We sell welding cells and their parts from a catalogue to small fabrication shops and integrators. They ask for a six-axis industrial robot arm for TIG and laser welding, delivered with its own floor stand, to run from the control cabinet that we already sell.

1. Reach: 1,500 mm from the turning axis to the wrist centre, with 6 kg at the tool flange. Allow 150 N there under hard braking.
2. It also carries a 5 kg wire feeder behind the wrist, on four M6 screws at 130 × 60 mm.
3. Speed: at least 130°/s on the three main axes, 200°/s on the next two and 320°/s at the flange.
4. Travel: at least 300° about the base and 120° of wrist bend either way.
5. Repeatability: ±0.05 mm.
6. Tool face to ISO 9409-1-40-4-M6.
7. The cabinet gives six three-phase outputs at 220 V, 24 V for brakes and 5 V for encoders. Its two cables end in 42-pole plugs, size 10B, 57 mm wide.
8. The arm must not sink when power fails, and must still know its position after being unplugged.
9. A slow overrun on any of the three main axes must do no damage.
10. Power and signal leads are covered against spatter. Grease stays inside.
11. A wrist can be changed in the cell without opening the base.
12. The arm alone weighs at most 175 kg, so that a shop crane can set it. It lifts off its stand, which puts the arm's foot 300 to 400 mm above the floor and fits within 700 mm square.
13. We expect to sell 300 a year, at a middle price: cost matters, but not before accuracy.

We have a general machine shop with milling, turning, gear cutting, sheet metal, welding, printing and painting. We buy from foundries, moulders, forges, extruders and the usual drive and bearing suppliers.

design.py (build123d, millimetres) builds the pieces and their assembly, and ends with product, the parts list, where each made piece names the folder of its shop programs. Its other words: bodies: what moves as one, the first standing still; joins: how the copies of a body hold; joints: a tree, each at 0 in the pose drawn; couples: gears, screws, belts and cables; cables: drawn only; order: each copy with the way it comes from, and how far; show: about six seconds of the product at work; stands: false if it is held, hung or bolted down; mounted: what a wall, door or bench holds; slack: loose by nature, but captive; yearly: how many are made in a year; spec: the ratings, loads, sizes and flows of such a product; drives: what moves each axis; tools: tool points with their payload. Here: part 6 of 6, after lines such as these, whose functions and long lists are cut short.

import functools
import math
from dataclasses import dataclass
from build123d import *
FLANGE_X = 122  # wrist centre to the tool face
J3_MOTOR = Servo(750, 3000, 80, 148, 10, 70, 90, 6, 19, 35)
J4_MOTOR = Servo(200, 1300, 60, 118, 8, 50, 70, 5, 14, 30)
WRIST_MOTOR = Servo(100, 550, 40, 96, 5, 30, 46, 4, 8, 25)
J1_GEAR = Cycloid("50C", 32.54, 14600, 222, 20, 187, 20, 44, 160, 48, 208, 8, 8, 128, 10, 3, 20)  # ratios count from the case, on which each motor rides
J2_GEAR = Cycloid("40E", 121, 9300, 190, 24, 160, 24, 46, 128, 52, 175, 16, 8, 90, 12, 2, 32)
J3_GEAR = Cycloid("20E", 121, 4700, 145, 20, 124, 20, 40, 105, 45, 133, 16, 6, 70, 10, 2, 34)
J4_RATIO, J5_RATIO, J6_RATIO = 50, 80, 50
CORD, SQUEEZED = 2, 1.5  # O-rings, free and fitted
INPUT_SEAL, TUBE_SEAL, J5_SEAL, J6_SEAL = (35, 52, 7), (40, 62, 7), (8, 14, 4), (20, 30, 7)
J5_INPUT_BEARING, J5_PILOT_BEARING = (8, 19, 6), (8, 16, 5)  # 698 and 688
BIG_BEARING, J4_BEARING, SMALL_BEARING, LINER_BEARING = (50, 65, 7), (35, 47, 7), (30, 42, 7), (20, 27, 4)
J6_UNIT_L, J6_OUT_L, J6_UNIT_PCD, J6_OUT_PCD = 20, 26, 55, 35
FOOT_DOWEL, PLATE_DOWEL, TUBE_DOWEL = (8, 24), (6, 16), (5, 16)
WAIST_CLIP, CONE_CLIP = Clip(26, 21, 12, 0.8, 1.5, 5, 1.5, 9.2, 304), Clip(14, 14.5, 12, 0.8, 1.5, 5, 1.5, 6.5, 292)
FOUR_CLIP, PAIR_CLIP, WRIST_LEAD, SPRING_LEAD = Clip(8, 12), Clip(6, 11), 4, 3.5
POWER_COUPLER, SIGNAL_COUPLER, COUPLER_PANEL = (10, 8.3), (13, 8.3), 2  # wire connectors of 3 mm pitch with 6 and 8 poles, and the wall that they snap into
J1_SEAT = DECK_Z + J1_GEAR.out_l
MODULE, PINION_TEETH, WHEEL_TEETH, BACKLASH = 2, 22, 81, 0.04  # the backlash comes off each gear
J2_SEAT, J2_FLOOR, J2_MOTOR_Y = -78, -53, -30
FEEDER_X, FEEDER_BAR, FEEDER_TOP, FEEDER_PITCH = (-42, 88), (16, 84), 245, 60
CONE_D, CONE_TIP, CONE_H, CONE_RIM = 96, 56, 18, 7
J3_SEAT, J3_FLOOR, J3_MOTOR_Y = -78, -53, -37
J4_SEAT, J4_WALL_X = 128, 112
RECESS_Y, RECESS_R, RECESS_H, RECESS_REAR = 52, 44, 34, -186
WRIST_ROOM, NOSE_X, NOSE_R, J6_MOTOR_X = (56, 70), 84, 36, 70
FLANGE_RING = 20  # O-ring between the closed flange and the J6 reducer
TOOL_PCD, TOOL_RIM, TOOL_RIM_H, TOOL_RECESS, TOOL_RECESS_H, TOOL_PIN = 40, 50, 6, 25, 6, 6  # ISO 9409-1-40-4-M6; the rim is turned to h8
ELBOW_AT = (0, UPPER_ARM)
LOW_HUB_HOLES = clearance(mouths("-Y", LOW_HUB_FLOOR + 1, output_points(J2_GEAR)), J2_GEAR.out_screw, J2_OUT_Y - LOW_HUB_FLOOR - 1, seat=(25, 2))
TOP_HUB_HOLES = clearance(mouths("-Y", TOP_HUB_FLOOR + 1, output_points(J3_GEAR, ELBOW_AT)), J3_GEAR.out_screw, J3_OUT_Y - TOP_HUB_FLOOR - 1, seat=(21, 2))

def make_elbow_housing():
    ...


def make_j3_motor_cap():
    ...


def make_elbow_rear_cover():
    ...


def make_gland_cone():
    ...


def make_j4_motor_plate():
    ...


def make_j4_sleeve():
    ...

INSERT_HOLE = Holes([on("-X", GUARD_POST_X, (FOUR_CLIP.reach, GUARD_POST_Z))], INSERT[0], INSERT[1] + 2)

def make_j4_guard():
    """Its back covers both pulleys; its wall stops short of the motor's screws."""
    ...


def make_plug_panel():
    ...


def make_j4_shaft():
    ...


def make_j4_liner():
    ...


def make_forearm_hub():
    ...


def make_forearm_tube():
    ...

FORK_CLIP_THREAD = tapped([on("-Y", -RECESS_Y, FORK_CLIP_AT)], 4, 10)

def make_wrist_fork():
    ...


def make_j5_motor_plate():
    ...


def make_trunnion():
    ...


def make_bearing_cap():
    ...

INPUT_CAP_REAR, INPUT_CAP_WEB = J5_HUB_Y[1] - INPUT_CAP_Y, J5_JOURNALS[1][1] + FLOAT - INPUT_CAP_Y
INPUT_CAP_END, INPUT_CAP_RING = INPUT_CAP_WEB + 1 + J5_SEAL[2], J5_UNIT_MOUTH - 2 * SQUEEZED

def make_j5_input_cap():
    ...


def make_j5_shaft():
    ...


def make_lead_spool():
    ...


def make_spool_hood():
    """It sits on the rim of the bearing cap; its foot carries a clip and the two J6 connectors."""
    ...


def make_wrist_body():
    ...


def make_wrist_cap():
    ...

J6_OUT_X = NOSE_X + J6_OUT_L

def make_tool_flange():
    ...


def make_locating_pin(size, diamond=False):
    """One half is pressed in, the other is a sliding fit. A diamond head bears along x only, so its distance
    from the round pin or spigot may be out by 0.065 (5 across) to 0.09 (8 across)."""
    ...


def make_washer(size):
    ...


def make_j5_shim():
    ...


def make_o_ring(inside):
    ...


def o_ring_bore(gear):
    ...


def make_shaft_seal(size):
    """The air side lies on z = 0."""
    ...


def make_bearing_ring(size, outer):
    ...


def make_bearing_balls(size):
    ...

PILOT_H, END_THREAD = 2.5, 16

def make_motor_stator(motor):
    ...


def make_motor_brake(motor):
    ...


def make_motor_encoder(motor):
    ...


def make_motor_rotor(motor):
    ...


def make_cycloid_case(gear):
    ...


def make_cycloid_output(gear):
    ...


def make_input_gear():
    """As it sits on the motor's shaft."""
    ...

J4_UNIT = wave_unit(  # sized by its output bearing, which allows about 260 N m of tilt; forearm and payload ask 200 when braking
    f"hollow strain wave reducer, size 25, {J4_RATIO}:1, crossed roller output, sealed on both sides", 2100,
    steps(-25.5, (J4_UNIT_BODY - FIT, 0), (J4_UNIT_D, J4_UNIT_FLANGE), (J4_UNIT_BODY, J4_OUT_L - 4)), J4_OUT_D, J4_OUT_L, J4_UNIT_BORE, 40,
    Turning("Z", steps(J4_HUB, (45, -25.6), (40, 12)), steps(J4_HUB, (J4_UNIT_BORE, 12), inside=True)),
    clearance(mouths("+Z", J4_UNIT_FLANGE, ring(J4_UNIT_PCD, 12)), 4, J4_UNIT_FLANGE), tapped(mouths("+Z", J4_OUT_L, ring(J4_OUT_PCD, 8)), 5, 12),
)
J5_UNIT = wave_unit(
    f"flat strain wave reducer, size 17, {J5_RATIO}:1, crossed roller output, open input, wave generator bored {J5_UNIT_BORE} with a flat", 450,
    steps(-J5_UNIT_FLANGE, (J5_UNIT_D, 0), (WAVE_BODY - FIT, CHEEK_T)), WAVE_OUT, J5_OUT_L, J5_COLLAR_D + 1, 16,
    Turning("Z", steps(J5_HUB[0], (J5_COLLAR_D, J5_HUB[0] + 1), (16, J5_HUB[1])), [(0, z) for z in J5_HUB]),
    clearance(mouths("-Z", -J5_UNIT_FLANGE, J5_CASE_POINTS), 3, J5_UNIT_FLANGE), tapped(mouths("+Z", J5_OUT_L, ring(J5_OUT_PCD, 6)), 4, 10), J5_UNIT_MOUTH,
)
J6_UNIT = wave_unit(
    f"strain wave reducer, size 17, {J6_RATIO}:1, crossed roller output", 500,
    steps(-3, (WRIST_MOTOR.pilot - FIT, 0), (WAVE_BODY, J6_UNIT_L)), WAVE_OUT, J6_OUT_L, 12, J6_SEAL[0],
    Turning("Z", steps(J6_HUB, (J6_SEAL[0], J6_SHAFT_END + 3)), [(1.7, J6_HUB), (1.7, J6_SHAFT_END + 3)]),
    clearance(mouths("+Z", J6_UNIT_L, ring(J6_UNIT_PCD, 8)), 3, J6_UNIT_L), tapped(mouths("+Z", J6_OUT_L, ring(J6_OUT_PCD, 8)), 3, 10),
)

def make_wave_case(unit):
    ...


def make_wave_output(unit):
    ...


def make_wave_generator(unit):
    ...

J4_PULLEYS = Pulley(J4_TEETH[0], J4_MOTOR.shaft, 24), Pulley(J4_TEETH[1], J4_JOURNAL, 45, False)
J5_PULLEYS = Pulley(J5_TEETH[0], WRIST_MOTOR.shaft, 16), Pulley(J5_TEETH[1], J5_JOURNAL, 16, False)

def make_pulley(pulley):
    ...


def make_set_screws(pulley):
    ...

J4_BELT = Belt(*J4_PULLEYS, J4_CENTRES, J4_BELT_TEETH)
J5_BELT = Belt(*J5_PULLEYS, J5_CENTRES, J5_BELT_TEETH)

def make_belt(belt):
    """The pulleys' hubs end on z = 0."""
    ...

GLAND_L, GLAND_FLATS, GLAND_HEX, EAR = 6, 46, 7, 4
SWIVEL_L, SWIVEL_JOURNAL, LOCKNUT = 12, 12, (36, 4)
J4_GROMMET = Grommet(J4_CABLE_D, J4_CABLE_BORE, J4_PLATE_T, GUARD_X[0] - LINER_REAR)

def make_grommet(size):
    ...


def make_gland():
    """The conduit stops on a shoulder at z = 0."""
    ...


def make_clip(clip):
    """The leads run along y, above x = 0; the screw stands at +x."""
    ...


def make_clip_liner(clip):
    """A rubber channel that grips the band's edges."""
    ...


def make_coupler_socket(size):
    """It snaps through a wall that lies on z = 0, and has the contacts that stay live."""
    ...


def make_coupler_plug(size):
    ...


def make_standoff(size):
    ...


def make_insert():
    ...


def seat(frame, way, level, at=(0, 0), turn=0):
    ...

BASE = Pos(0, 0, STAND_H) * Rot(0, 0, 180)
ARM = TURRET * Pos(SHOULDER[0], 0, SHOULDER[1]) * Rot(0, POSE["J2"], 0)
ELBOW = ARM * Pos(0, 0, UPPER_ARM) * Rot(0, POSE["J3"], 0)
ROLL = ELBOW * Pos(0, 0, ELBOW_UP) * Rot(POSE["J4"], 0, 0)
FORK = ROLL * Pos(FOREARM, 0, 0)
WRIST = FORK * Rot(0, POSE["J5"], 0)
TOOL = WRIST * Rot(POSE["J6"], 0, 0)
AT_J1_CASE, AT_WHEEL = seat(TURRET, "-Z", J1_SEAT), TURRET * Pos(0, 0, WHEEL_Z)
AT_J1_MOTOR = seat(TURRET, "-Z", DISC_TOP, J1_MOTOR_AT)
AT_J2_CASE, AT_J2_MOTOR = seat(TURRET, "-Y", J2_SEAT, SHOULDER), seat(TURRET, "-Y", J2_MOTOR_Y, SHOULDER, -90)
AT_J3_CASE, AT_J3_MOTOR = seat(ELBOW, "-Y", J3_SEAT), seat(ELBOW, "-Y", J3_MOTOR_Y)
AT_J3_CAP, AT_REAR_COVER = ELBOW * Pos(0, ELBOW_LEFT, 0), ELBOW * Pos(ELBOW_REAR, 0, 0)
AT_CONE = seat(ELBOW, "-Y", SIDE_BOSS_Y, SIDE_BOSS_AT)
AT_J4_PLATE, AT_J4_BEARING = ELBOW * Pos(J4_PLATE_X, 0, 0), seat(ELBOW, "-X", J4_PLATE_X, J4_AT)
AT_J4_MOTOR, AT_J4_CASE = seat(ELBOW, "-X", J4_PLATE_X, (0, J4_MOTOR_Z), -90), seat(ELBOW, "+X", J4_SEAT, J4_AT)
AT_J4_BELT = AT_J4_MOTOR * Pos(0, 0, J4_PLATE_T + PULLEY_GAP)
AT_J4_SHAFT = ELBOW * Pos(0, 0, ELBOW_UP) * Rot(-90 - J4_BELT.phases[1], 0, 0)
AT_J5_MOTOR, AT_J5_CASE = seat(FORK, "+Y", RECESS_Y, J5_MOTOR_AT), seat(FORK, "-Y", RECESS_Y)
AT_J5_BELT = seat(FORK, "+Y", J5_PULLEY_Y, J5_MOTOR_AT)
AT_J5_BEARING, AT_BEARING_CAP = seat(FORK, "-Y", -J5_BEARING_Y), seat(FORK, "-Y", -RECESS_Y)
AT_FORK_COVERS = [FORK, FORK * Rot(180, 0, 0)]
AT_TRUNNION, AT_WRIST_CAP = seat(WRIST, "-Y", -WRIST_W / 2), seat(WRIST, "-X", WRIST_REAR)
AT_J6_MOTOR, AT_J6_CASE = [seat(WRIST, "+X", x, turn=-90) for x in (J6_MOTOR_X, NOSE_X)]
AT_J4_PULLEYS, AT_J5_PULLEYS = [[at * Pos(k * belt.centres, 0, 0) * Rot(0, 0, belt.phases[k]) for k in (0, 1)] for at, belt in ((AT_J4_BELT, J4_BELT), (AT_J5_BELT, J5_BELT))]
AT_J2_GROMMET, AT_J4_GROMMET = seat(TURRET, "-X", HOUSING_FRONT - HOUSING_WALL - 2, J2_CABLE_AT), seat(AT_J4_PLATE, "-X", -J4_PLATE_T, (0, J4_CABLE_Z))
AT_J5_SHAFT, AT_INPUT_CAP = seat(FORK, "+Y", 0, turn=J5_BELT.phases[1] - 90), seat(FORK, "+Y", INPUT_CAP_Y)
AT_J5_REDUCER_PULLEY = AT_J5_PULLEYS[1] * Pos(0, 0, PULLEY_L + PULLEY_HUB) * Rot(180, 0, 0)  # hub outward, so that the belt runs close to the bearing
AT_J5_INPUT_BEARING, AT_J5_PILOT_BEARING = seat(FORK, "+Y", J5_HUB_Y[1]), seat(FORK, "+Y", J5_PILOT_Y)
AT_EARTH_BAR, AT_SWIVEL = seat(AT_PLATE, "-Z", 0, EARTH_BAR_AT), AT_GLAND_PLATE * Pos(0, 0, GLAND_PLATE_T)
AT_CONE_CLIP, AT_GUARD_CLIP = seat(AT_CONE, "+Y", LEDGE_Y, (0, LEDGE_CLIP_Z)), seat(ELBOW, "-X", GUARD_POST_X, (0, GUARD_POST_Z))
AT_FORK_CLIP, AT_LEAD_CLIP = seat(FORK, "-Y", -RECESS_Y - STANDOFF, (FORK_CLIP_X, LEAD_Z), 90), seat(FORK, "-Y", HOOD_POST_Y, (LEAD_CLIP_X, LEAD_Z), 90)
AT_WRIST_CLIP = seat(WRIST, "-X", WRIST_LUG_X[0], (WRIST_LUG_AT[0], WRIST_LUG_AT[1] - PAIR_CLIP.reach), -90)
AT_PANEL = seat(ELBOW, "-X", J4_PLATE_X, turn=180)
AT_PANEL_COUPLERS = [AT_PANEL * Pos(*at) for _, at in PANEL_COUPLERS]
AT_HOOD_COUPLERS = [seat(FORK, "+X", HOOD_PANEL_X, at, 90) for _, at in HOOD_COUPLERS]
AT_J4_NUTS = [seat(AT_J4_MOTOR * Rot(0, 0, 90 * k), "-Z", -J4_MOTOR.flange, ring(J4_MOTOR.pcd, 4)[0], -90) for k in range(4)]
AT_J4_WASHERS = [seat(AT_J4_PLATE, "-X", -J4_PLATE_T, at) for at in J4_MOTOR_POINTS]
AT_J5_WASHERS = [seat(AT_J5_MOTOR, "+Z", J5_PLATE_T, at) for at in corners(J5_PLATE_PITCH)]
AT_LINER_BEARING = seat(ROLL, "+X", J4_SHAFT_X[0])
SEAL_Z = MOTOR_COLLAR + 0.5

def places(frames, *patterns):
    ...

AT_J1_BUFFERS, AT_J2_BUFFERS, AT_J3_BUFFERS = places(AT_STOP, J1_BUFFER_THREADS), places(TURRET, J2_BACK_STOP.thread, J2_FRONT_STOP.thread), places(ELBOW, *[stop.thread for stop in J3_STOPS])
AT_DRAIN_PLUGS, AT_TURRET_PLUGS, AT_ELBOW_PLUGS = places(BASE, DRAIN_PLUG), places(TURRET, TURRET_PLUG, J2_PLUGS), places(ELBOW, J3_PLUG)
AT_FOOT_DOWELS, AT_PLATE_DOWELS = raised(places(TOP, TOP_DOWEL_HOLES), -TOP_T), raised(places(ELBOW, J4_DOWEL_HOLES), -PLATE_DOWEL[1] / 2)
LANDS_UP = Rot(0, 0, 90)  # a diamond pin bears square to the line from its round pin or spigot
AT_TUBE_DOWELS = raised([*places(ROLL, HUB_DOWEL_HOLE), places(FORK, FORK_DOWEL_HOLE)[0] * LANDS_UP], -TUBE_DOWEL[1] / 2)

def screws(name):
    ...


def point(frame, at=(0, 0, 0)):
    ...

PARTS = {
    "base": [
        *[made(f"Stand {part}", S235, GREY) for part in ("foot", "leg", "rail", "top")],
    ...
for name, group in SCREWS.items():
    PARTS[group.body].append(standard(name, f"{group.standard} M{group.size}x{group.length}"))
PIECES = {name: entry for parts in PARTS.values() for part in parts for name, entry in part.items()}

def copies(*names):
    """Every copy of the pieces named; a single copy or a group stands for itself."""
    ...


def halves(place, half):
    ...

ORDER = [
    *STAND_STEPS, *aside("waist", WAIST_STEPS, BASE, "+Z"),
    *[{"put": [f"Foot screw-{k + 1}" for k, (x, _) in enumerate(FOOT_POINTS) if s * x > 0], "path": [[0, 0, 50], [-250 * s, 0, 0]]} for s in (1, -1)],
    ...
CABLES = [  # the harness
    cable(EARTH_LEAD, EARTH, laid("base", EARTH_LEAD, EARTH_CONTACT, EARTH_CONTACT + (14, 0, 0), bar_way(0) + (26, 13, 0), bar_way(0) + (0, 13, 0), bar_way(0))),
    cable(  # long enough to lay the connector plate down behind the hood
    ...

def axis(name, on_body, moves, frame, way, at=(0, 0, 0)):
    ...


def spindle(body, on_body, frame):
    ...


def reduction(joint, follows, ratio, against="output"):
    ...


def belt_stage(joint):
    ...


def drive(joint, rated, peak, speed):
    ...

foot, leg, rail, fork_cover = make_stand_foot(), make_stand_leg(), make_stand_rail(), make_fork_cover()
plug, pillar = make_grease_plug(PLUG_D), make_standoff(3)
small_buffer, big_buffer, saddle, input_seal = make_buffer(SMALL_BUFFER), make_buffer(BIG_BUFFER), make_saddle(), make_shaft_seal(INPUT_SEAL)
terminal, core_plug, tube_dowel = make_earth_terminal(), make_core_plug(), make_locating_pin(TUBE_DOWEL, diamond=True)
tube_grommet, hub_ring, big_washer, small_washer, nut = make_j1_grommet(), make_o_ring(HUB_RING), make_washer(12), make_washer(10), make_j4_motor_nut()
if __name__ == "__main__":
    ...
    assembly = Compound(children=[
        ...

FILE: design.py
        *[at * big_washer for at in places(ARM, LOW_HUB_HOLES)],  # J2 output washer
        *[at * small_washer for at in places(ARM, TOP_HUB_HOLES)],  # J3 output washer
        AT_J3_CASE * make_cycloid_case(J3_GEAR),  # J3 reducer case-1
        seat(ARM, "-Y", J3_SEAT, ELBOW_AT) * make_cycloid_output(J3_GEAR),  # J3 reducer output-1
        AT_J3_CASE * Pos(0, 0, -J3_GEAR.spigot_l / 2) * make_o_ring(o_ring_bore(J3_GEAR)),  # J3 O-ring-1
        AT_J3_MOTOR * make_input_gear(),  # J3 reducer input-1
        AT_J3_MOTOR * Pos(0, 0, SEAL_Z) * input_seal,  # J3 shaft seal-1
        AT_J3_MOTOR * make_motor_stator(J3_MOTOR),  # J3 motor stator-1
        AT_J3_MOTOR * make_motor_brake(J3_MOTOR),  # J3 motor brake-1
        AT_J3_MOTOR * make_motor_encoder(J3_MOTOR),  # J3 motor encoder-1
        AT_J3_MOTOR * make_motor_rotor(J3_MOTOR),  # J3 motor rotor-1
        ELBOW * make_elbow_housing(),  # Elbow housing-1
        AT_J3_CAP * make_j3_motor_cap(),  # J3 motor cap-1
        AT_ELBOW_PLUGS[0] * plug,  # Elbow plug-1
        *[at * small_buffer for at in AT_J3_BUFFERS],  # J3 buffer
        AT_CONE * make_gland_cone(),  # Gland cone-1
        AT_CONE * Pos(0, 0, CONE_H) * make_gland(),  # Elbow gland-1
        AT_CONE_CLIP * make_clip(CONE_CLIP),  # Cone clip-1
        AT_CONE_CLIP * make_clip_liner(CONE_CLIP),  # Cone clip liner-1
        AT_REAR_COVER * make_elbow_rear_cover(),  # Elbow rear cover-1
        AT_J4_PLATE * make_j4_motor_plate(),  # J4 motor plate-1
        AT_PLATE_DOWELS[0] * make_locating_pin(PLATE_DOWEL),  # J4 plate dowel-1
        AT_PLATE_DOWELS[1] * LANDS_UP * make_locating_pin(PLATE_DOWEL, diamond=True),  # J4 plate diamond pin-1
        AT_J4_MOTOR * make_motor_stator(J4_MOTOR),  # J4 motor stator-1
        AT_J4_MOTOR * make_motor_brake(J4_MOTOR),  # J4 motor brake-1
        AT_J4_MOTOR * make_motor_encoder(J4_MOTOR),  # J4 motor encoder-1
        AT_J4_MOTOR * Rot(0, 0, J4_BELT.phases[0] + 90) * make_motor_rotor(J4_MOTOR),  # J4 motor rotor-1
        AT_J4_BELT * make_belt(J4_BELT),  # J4 belt-1
        AT_J4_PULLEYS[0] * make_pulley(J4_PULLEYS[0]),  # J4 motor pulley-1
        AT_J4_PULLEYS[0] * make_set_screws(J4_PULLEYS[0]),  # J4 motor pulley set screws-1
        AT_J4_PULLEYS[1] * make_pulley(J4_PULLEYS[1]),  # J4 reducer pulley-1
        AT_J4_PULLEYS[1] * make_set_screws(J4_PULLEYS[1]),  # J4 reducer pulley set screws-1
        AT_J4_BEARING * make_bearing_ring(J4_BEARING, True),  # J4 bearing outer ring-1
        AT_J4_BEARING * make_bearing_balls(J4_BEARING),  # J4 bearing balls-1
        AT_J4_BEARING * make_bearing_ring(J4_BEARING, False),  # J4 bearing inner ring-1
        AT_J4_SHAFT * make_j4_shaft(),  # J4 shaft-1
        AT_LINER_BEARING * make_bearing_ring(LINER_BEARING, True),  # Liner bearing outer ring-1
        AT_LINER_BEARING * make_bearing_balls(LINER_BEARING),  # Liner bearing balls-1
        AT_LINER_BEARING * make_bearing_ring(LINER_BEARING, False),  # Liner bearing inner ring-1
        *[at * nut for at in AT_J4_NUTS],  # J4 motor nut
        *[at * make_washer(5) for at in AT_J4_WASHERS],  # J4 motor washer
        AT_J4_GROMMET * make_grommet(J4_GROMMET),  # J4 grommet-1
        ELBOW * make_j4_sleeve(),  # J4 sleeve-1
        ELBOW * make_j4_guard(),  # J4 guard-1
        places(ELBOW, INSERT_HOLE)[0] * make_insert(),  # Guard insert-1
        AT_GUARD_CLIP * make_clip(FOUR_CLIP),  # Guard clip-1
        AT_PANEL * make_plug_panel(),  # Plug panel-1
        *[at * make_coupler_socket(POWER_COUPLER) for at in AT_PANEL_COUPLERS[::2]],  # Elbow power socket
        *[at * make_coupler_plug(POWER_COUPLER) for at in AT_PANEL_COUPLERS[::2]],  # Elbow power plug
        *[at * make_coupler_socket(SIGNAL_COUPLER) for at in AT_PANEL_COUPLERS[1::2]],  # Elbow signal socket
        *[at * make_coupler_plug(SIGNAL_COUPLER) for at in AT_PANEL_COUPLERS[1::2]],  # Elbow signal plug
        AT_J4_CASE * make_wave_case(J4_UNIT),  # J4 reducer case-1
        seat(ROLL, "+X", J4_SEAT) * make_wave_output(J4_UNIT),  # J4 reducer output-1
        seat(AT_J4_SHAFT, "+X", J4_SEAT) * make_wave_generator(J4_UNIT),  # J4 reducer input-1
        ROLL * make_forearm_hub(),  # Forearm hub-1
        ROLL * make_j4_liner(),  # J4 liner-1
        ROLL * make_forearm_tube(),  # Forearm tube-1
        *[at * tube_dowel for at in AT_TUBE_DOWELS],  # Tube dowel
        FORK * make_wrist_fork(),  # Wrist fork-1
        places(FORK, FORK_CLIP_THREAD)[0] * make_standoff(4),  # Fork standoff-1
        AT_FORK_CLIP * make_clip(FOUR_CLIP),  # Fork clip-1
        FORK * make_spool_hood(),  # Spool hood-1
        AT_LEAD_CLIP * make_clip(PAIR_CLIP),  # Lead clip-1
        AT_HOOD_COUPLERS[0] * make_coupler_socket(POWER_COUPLER),  # Fork power socket-1
        AT_HOOD_COUPLERS[0] * make_coupler_plug(POWER_COUPLER),  # Fork power plug-1
        AT_HOOD_COUPLERS[1] * make_coupler_socket(SIGNAL_COUPLER),  # Fork signal socket-1
        AT_HOOD_COUPLERS[1] * make_coupler_plug(SIGNAL_COUPLER),  # Fork signal plug-1
        *[at * fork_cover for at in AT_FORK_COVERS],  # Fork cover
        AT_J5_MOTOR * make_j5_motor_plate(),  # J5 motor plate-1
        *[at * make_washer(4) for at in AT_J5_WASHERS],  # J5 plate washer
        AT_J5_MOTOR * make_motor_stator(WRIST_MOTOR),  # J5 motor stator-1
        AT_J5_MOTOR * make_motor_brake(WRIST_MOTOR),  # J5 motor brake-1
        AT_J5_MOTOR * make_motor_encoder(WRIST_MOTOR),  # J5 motor encoder-1
        AT_J5_MOTOR * Rot(0, 0, J5_BELT.phases[0] + 90) * make_motor_rotor(WRIST_MOTOR),  # J5 motor rotor-1
        AT_J5_BELT * make_belt(J5_BELT),  # J5 belt-1
        AT_J5_PULLEYS[0] * make_pulley(J5_PULLEYS[0]),  # J5 motor pulley-1
        AT_J5_PULLEYS[0] * make_set_screws(J5_PULLEYS[0]),  # J5 motor pulley set screws-1
        AT_J5_REDUCER_PULLEY * make_pulley(J5_PULLEYS[1]),  # J5 reducer pulley-1
        AT_J5_REDUCER_PULLEY * make_set_screws(J5_PULLEYS[1]),  # J5 reducer pulley set screws-1
        AT_J5_CASE * make_wave_case(J5_UNIT),  # J5 reducer case-1
        seat(WRIST, "-Y", RECESS_Y) * make_wave_output(J5_UNIT),  # J5 reducer output-1
        AT_J5_CASE * Rot(0, 0, 90 - J5_BELT.phases[1]) * make_wave_generator(J5_UNIT),  # J5 reducer input-1
        AT_J5_SHAFT * make_j5_shaft(),  # J5 shaft-1
        AT_INPUT_CAP * make_j5_input_cap(),  # J5 input cap-1
        seat(AT_INPUT_CAP, "-Z", INPUT_CAP_WEB) * make_j5_shim(),  # J5 shim-1
        AT_INPUT_CAP * Pos(0, 0, INPUT_CAP_REAR / 2) * make_o_ring(INPUT_CAP_RING),  # J5 O-ring-1
        seat(AT_INPUT_CAP, "-Z", INPUT_CAP_END) * make_shaft_seal(J5_SEAL),  # J5 shaft seal-1
        AT_J5_INPUT_BEARING * make_bearing_ring(J5_INPUT_BEARING, True),  # J5 input bearing outer ring-1
        AT_J5_INPUT_BEARING * make_bearing_balls(J5_INPUT_BEARING),  # J5 input bearing balls-1
        AT_J5_INPUT_BEARING * make_bearing_ring(J5_INPUT_BEARING, False),  # J5 input bearing inner ring-1
        AT_J5_PILOT_BEARING * make_bearing_ring(J5_PILOT_BEARING, True),  # J5 pilot bearing outer ring-1
        AT_J5_PILOT_BEARING * make_bearing_balls(J5_PILOT_BEARING),  # J5 pilot bearing balls-1
        AT_J5_PILOT_BEARING * make_bearing_ring(J5_PILOT_BEARING, False),  # J5 pilot bearing inner ring-1
        AT_J5_BEARING * make_bearing_ring(SMALL_BEARING, True),  # J5 bearing outer ring-1
        AT_J5_BEARING * make_bearing_balls(SMALL_BEARING),  # J5 bearing balls-1
        AT_J5_BEARING * make_bearing_ring(SMALL_BEARING, False),  # J5 bearing inner ring-1
        AT_BEARING_CAP * make_bearing_cap(),  # Bearing cap-1
        AT_TRUNNION * make_trunnion(),  # Trunnion-1
        seat(WRIST, "-Y", 0) * make_lead_spool(),  # Lead spool-1
        AT_WRIST_CLIP * make_clip(PAIR_CLIP),  # Wrist clip-1
        WRIST * make_wrist_body(),  # Wrist body-1
        AT_WRIST_CAP * make_wrist_cap(),  # Wrist cap-1
        AT_J6_MOTOR * make_motor_stator(WRIST_MOTOR),  # J6 motor stator-1
        AT_J6_MOTOR * make_motor_brake(WRIST_MOTOR),  # J6 motor brake-1
        AT_J6_MOTOR * make_motor_encoder(WRIST_MOTOR),  # J6 motor encoder-1
        AT_J6_MOTOR * make_motor_rotor(WRIST_MOTOR),  # J6 motor rotor-1
        AT_J6_MOTOR * Pos(0, 0, PILOT_H + 1) * make_shaft_seal(J6_SEAL),  # J6 shaft seal-1
        AT_J6_CASE * make_wave_case(J6_UNIT),  # J6 reducer case-1
        seat(TOOL, "+X", NOSE_X) * make_wave_output(J6_UNIT),  # J6 reducer output-1
        AT_J6_CASE * make_wave_generator(J6_UNIT),  # J6 reducer input-1
        TOOL * make_tool_flange(),  # Tool flange-1
        seat(TOOL, "+X", J6_OUT_X + SQUEEZED / 2) * make_o_ring(FLANGE_RING),  # Flange O-ring-1
        *[screw for screw in screws("Foot screw")],  # Foot screw
        *[screw for screw in screws("J1 carrier screw")],  # J1 carrier screw
        *[screw for screw in screws("Cable tube screw")],  # Cable tube screw
        *[screw for screw in screws("Stop screw")],  # Stop screw
        *[screw for screw in screws("J1 buffer screw")],  # J1 buffer screw
        *[screw for screw in screws("Connector plate screw")],  # Connector plate screw
        *[screw for screw in screws("Socket screw")],  # Socket screw
        *[screw for screw in screws("Board screw")],  # Board screw
        *[screw for screw in screws("Battery screw")],  # Battery screw
        *[screw for screw in screws("Earth screw")],  # Earth screw
        *[screw for screw in screws("Earth bar screw")],  # Earth bar screw
        *[screw for screw in screws("Base bracket screw")],  # Base bracket screw
        *[screw for screw in screws("Base clip screw")],  # Base clip screw
        *[screw for screw in screws("Centre gear screw")],  # Centre gear screw
        *[screw for screw in screws("Pinion screw")],  # Pinion screw
        *[screw for screw in screws("J1 case screw")],  # J1 case screw
        *[screw for screw in screws("J1 motor screw")],  # J1 motor screw
        *[screw for screw in screws("Housing screw")],  # Housing screw
        *[screw for screw in screws("Lid screw")],  # Lid screw
        *[screw for screw in screws("Gland plate screw")],  # Gland plate screw
        *[screw for screw in screws("Turret earth screw")],  # Turret earth screw
        *[screw for screw in screws("Turret bracket screw")],  # Turret bracket screw
        *[screw for screw in screws("Turret clip screw")],  # Turret clip screw
        *[screw for screw in screws("J2 buffer screw")],  # J2 buffer screw
        *[screw for screw in screws("J2 case screw")],  # J2 case screw
        *[screw for screw in screws("J2 motor screw")],  # J2 motor screw
        *[screw for screw in screws("J2 cover screw")],  # J2 cover screw
        *[screw for screw in screws("J2 gear screw")],  # J2 gear screw
        *[screw for screw in screws("J2 output screw")],  # J2 output screw
        *[screw for screw in screws("J3 output screw")],  # J3 output screw
        *[screw for screw in screws("Hub cap screw")],  # Hub cap screw
        *[screw for screw in screws("Saddle screw")],  # Saddle screw
        *[screw for screw in screws("Arm earth screw")],  # Arm earth screw
        *[screw for screw in screws("J3 case screw")],  # J3 case screw
        *[screw for screw in screws("J3 motor screw")],  # J3 motor screw
        *[screw for screw in screws("J3 cap screw")],  # J3 cap screw
        *[screw for screw in screws("J3 gear screw")],  # J3 gear screw
        *[screw for screw in screws("Cone screw")],  # Cone screw
        *[screw for screw in screws("J3 buffer screw")],  # J3 buffer screw
        *[screw for screw in screws("J4 case screw")],  # J4 case screw
        *[screw for screw in screws("J4 plate screw")],  # J4 plate screw
        *[screw for screw in screws("J4 motor screw")],  # J4 motor screw
        *[screw for screw in screws("J4 sleeve screw")],  # J4 sleeve screw
        *[screw for screw in screws("J4 guard screw")],  # J4 guard screw
        *[screw for screw in screws("Plug panel screw")],  # Plug panel screw
        *[screw for screw in screws("Cone clip screw")],  # Cone clip screw
        *[screw for screw in screws("Guard clip screw")],  # Guard clip screw
        *[screw for screw in screws("Rear cover screw")],  # Rear cover screw
        *[screw for screw in screws("J4 output screw")],  # J4 output screw
        *[screw for screw in screws("Tube screw")],  # Tube screw
        *[screw for screw in screws("Fork screw")],  # Fork screw
        *[screw for screw in screws("J5 case screw")],  # J5 case screw
        *[screw for screw in screws("J5 motor screw")],  # J5 motor screw
        *[screw for screw in screws("J5 plate screw")],  # J5 plate screw
        *[screw for screw in screws("Bearing cap screw")],  # Bearing cap screw
        *[screw for screw in screws("Lead clip screw")],  # Lead clip screw
        *[screw for screw in screws("Spool hood screw")],  # Spool hood screw
        *[screw for screw in screws("Fork clip screw")],  # Fork clip screw
        *[screw for screw in screws("Fork cover rear screw")],  # Fork cover rear screw
        *[screw for screw in screws("Fork cover screw")],  # Fork cover screw
        *[screw for screw in screws("J5 output screw")],  # J5 output screw
        *[screw for screw in screws("Trunnion screw")],  # Trunnion screw
        *[screw for screw in screws("J6 motor screw")],  # J6 motor screw
        *[screw for screw in screws("J6 case screw")],  # J6 case screw
        *[screw for screw in screws("Wrist clip screw")],  # Wrist clip screw
        *[screw for screw in screws("Wrist cap screw")],  # Wrist cap screw
        *[screw for screw in screws("J6 shaft screw")],  # J6 shaft screw
        *[screw for screw in screws("Flange screw")],  # Flange screw
    ])

product = {
    "name": "Six-axis welding arm, 1,500 mm, 6 kg, on its stand",
    "yearly": 300,
    "pieces": PIECES,
    "bodies": {body: copies(*[name for part in parts for name in part]) for body, parts in PARTS.items()},
    "joins": [
        *[[f"Stand leg-{k + 1}", other, "weld"] for k in range(4) for other in (f"Stand foot-{k + 1}", "Stand top-1")],
        *[[f"Stand rail-{k + 1}", f"Stand leg-{(k - back) % 4 + 1}", "weld"] for k in range(8) for back in (0, 1)],
        *[[f"Stand rail-{k + 1}", "Stand top-1", "weld"] for k in range(4, 8)],
        ["J1 shaft seal-1", "Turret-1", "press"], ["J2 shaft seal-1", "Turret-1", "press"], ["J3 shaft seal-1", "Elbow housing-1", "press"], ["J6 shaft seal-1", "Wrist body-1", "press"],
        ["J1 bearing inner ring-1", "Centre gear-1", "press"], ["J4 bearing inner ring-1", "J4 shaft-1", "press"], ["J5 bearing inner ring-1", "Trunnion-1", "press"],
        ["Liner bearing outer ring-1", "J4 shaft-1", "press"], ["J4 liner-1", "Forearm hub-1", "press"],  # each bearing's other ring is a push fit
        *[[copy, host, "press"] for name, host in (("Foot dowel", "Stand top-1"), ("Foot diamond pin", "Stand top-1"), ("Core plug", "Upper arm-1")) for copy in copies(name)],
        ["J4 plate dowel-1", "Elbow housing-1", "press"], ["J4 plate diamond pin-1", "Elbow housing-1", "press"], ["Tube dowel-1", "Forearm hub-1", "press"], ["Tube dowel-2", "Wrist fork-1", "press"],
        ["J1 grommet-1", "Cable tube-1", "press"], ["J1 grommet-2", "Cable tube-1", "press"], ["J2 grommet-1", "J1 motor housing-1", "press"],
        ["J4 grommet-1", "J4 motor plate-1", "press"], ["Lead spool-1", "Trunnion-1", "press"], ["Guard insert-1", "J4 guard-1", "press"],
        ["J5 shaft seal-1", "J5 input cap-1", "press"], ["J5 input bearing inner ring-1", "J5 shaft-1", "press"], ["J5 pilot bearing outer ring-1", "Wrist body-1", "press"],
        ["J5 reducer input-1", "J5 shaft-1", "press"],
        *[[copy, host, "snap"] for place, host in (("Elbow", "Plug panel-1"), ("Fork", "Spool hood-1")) for copy in copies(*halves(place, "socket"))],
    ],
    # Every range ends at the controller's limit. J1, J2 and J3 meet a buffer just beyond both limits, which is solid 2 to 5 degrees later.
    "joints": [
        axis("J1", "base", "turret", BASE, "+Z", (0, 0, J1_SEAT)),
        axis("J2", "turret", "upper arm", ARM, "+Y", (0, J2_SEAT, 0)),
        axis("J3", "upper arm", "elbow", ELBOW, "+Y", (0, J3_SEAT, 0)),
        axis("J4", "elbow", "forearm", ROLL, "+X", (J4_SEAT, 0, 0)),
        axis("J5", "forearm", "wrist", FORK, "+Y"),
        axis("J6", "wrist", "flange", WRIST, "+X", (NOSE_X + J6_UNIT_L / 2, 0, 0)),
        spindle("J1 input", "turret", AT_WHEEL), spindle("J1 rotor", "turret", AT_J1_MOTOR), spindle("J2 rotor", "turret", AT_J2_MOTOR), spindle("J3 rotor", "elbow", AT_J3_MOTOR),
        spindle("J4 input", "elbow", AT_J4_BEARING), spindle("J4 rotor", "elbow", AT_J4_MOTOR),
        spindle("J5 input", "forearm", AT_J5_CASE), spindle("J5 rotor", "forearm", AT_J5_MOTOR), spindle("J6 rotor", "wrist", AT_J6_MOTOR),
        spindle("swivel", "turret", AT_SWIVEL * Pos(0, 0, GLAND_HEX + SWIVEL_JOURNAL / 2)) | {"slack": True},
    ],
    "couples": [
        reduction("J1", "J1 input", -J1_GEAR.ratio, "case"),
        {"follows": "J1 rotor", "drive": "J1 input", "ratio": WHEEL_TEETH / PINION_TEETH, "between": ["Pinion-1", "Centre gear-1"]},
        reduction("J2", "J2 rotor", -J2_GEAR.ratio), reduction("J3", "J3 rotor", J3_GEAR.ratio, "case"),
        reduction("J4", "J4 input", J4_RATIO), belt_stage("J4"), reduction("J5", "J5 input", J5_RATIO), belt_stage("J5"), reduction("J6", "J6 rotor", -J6_RATIO),
    ],
    # Each torque is the lesser of what the motor gives through its gearing and what the reducer is rated for;
    # but J3's drive holds its peak to 300, to spare J4's bearing.
    "drives": [drive("J1", 380, 1150, 148), drive("J2", 412, 1029, 148), drive("J3", 167, 300, 148), drive("J4", 35, 98, 222), drive("J5", 15, 29, 222), drive("J6", 11, 22, 360)],
    "tools": [
        {"on": "Tool flange-1", "at": point(TOOL, (FLANGE_X, 0, 0)), "payload_kg": 6},
        {"on": "Elbow housing-1", "at": point(ELBOW, (sum(FEEDER_X) / 2, 0, FEEDER_TOP)), "payload_kg": 5},  # a wire feeder without its spool
    ],

    # The controller stands in its own cabinet, with the mains breaker and the drives' overload and earth-fault trips;
    # its stop circuit, which takes in the cell's gate, cuts the six drives and the brake supply together.
    # Motor rails, 3 x 220 V from drives 1 to 6, rated / peak: J1 5 / 15 A, J2 6 / 18 A, J3 4 / 12 A, J4 1.8 / 5.4 A, J5 and J6 1 / 2 A.
    # In the power socket each phase of J1 to J3 has two poles of 10 A: 27 poles for the motors, 12 for the brakes.
    # Brake rail, 24 V 3 A from the cabinet's supply, one output for each brake; a pair in each motor's power lead.
    # Encoder rail, 5 V 1 A from the drives, with a data pair for each encoder; the encoders are the only sensors.
    # Backup rail (red), 3.6 V 1 mA from the fused battery pack, through the board's diodes and resistors to six outlets;
    # a pair from each outlet joins that encoder's bundle inside the base, so the turns are counted with the cabinet unplugged.
    # Earth (yellow): the power socket's earth contact to the earth bar; from the bar a lead to a screw in the base, and six cores,
    # one in each motor's power bundle, to its frame and so to its link; and a lead from the turret to the upper arm.
    # Power (orange) and signal (green) run from the sockets up the cable tube to J1 and J2, and through the conduit to J3 and the plug panel in the elbow.
    # From there the leads of J4 go through the grommet, and those of J5 and J6 through the J4 liner; the J6 leads unplug again in the fork, before their clock springs.
    # A power connector has three phases, earth and the brake's pair; a signal connector has supply, data and battery pairs and the screen. Both pass grommet, liner and spool.
    # A clip holds the leads on each side of J1, J4 and J5, and where they enter the elbow, so that no twist or pull reaches a contact.
    # Six cables pass J1, and nothing beside them: the earth cores and battery pairs are cores of these, drawn apart only as tails behind the sockets.
    # The jackets of the two arm cables end in the turret's gland. What runs in the conduit or twists in J4 or J5 is a bundle of single high-flex cores,
    # drawn as one round cable and without its ties
    "cables": CABLES,
    "order": ORDER,  # covers, plates and the faces of the J5 and J6 reducers on the wrist close on a bead of flange sealant, and zero marks are scribed last; neither is drawn
    "show": [
        {"move": {"J1": -60, "J2": 5, "J3": -15, "J4": 16, "J5": -20}, "seconds": 1.1},
        {"move": {"J2": 32, "J3": -22, "J4": 60, "J5": -35, "J6": -90}, "seconds": 0.9},
        {"move": {"J1": 20, "J2": 32, "J3": -22, "J4": -40, "J5": -35, "J6": 120}, "seconds": 1.8, "steady": True},
        {"move": {"J1": 110, "J2": -35, "J3": 10, "J4": 16, "J5": -110, "J6": 280}, "seconds": 1.3},
        {"move": {"J1": 0, "J2": 0, "J3": 0, "J4": 0, "J5": 0, "J6": 0}, "seconds": 1.3},
    ],
    "stands": False,
    "mounted": copies("Stand foot"),
    "spec": {
        "grams": 150000 + 58000,
        "volts": 220,
        "mates": [["Tool flange-1", f"PCD {TOOL_PCD}"]],
        "loads": [{"on": "Tool flange-1", "newtons": 150, "way": [0, 0, -1], "at": point(TOOL, (FLANGE_X, 0, 0))}],  # the payload, braked at 1.5 g
    },
}
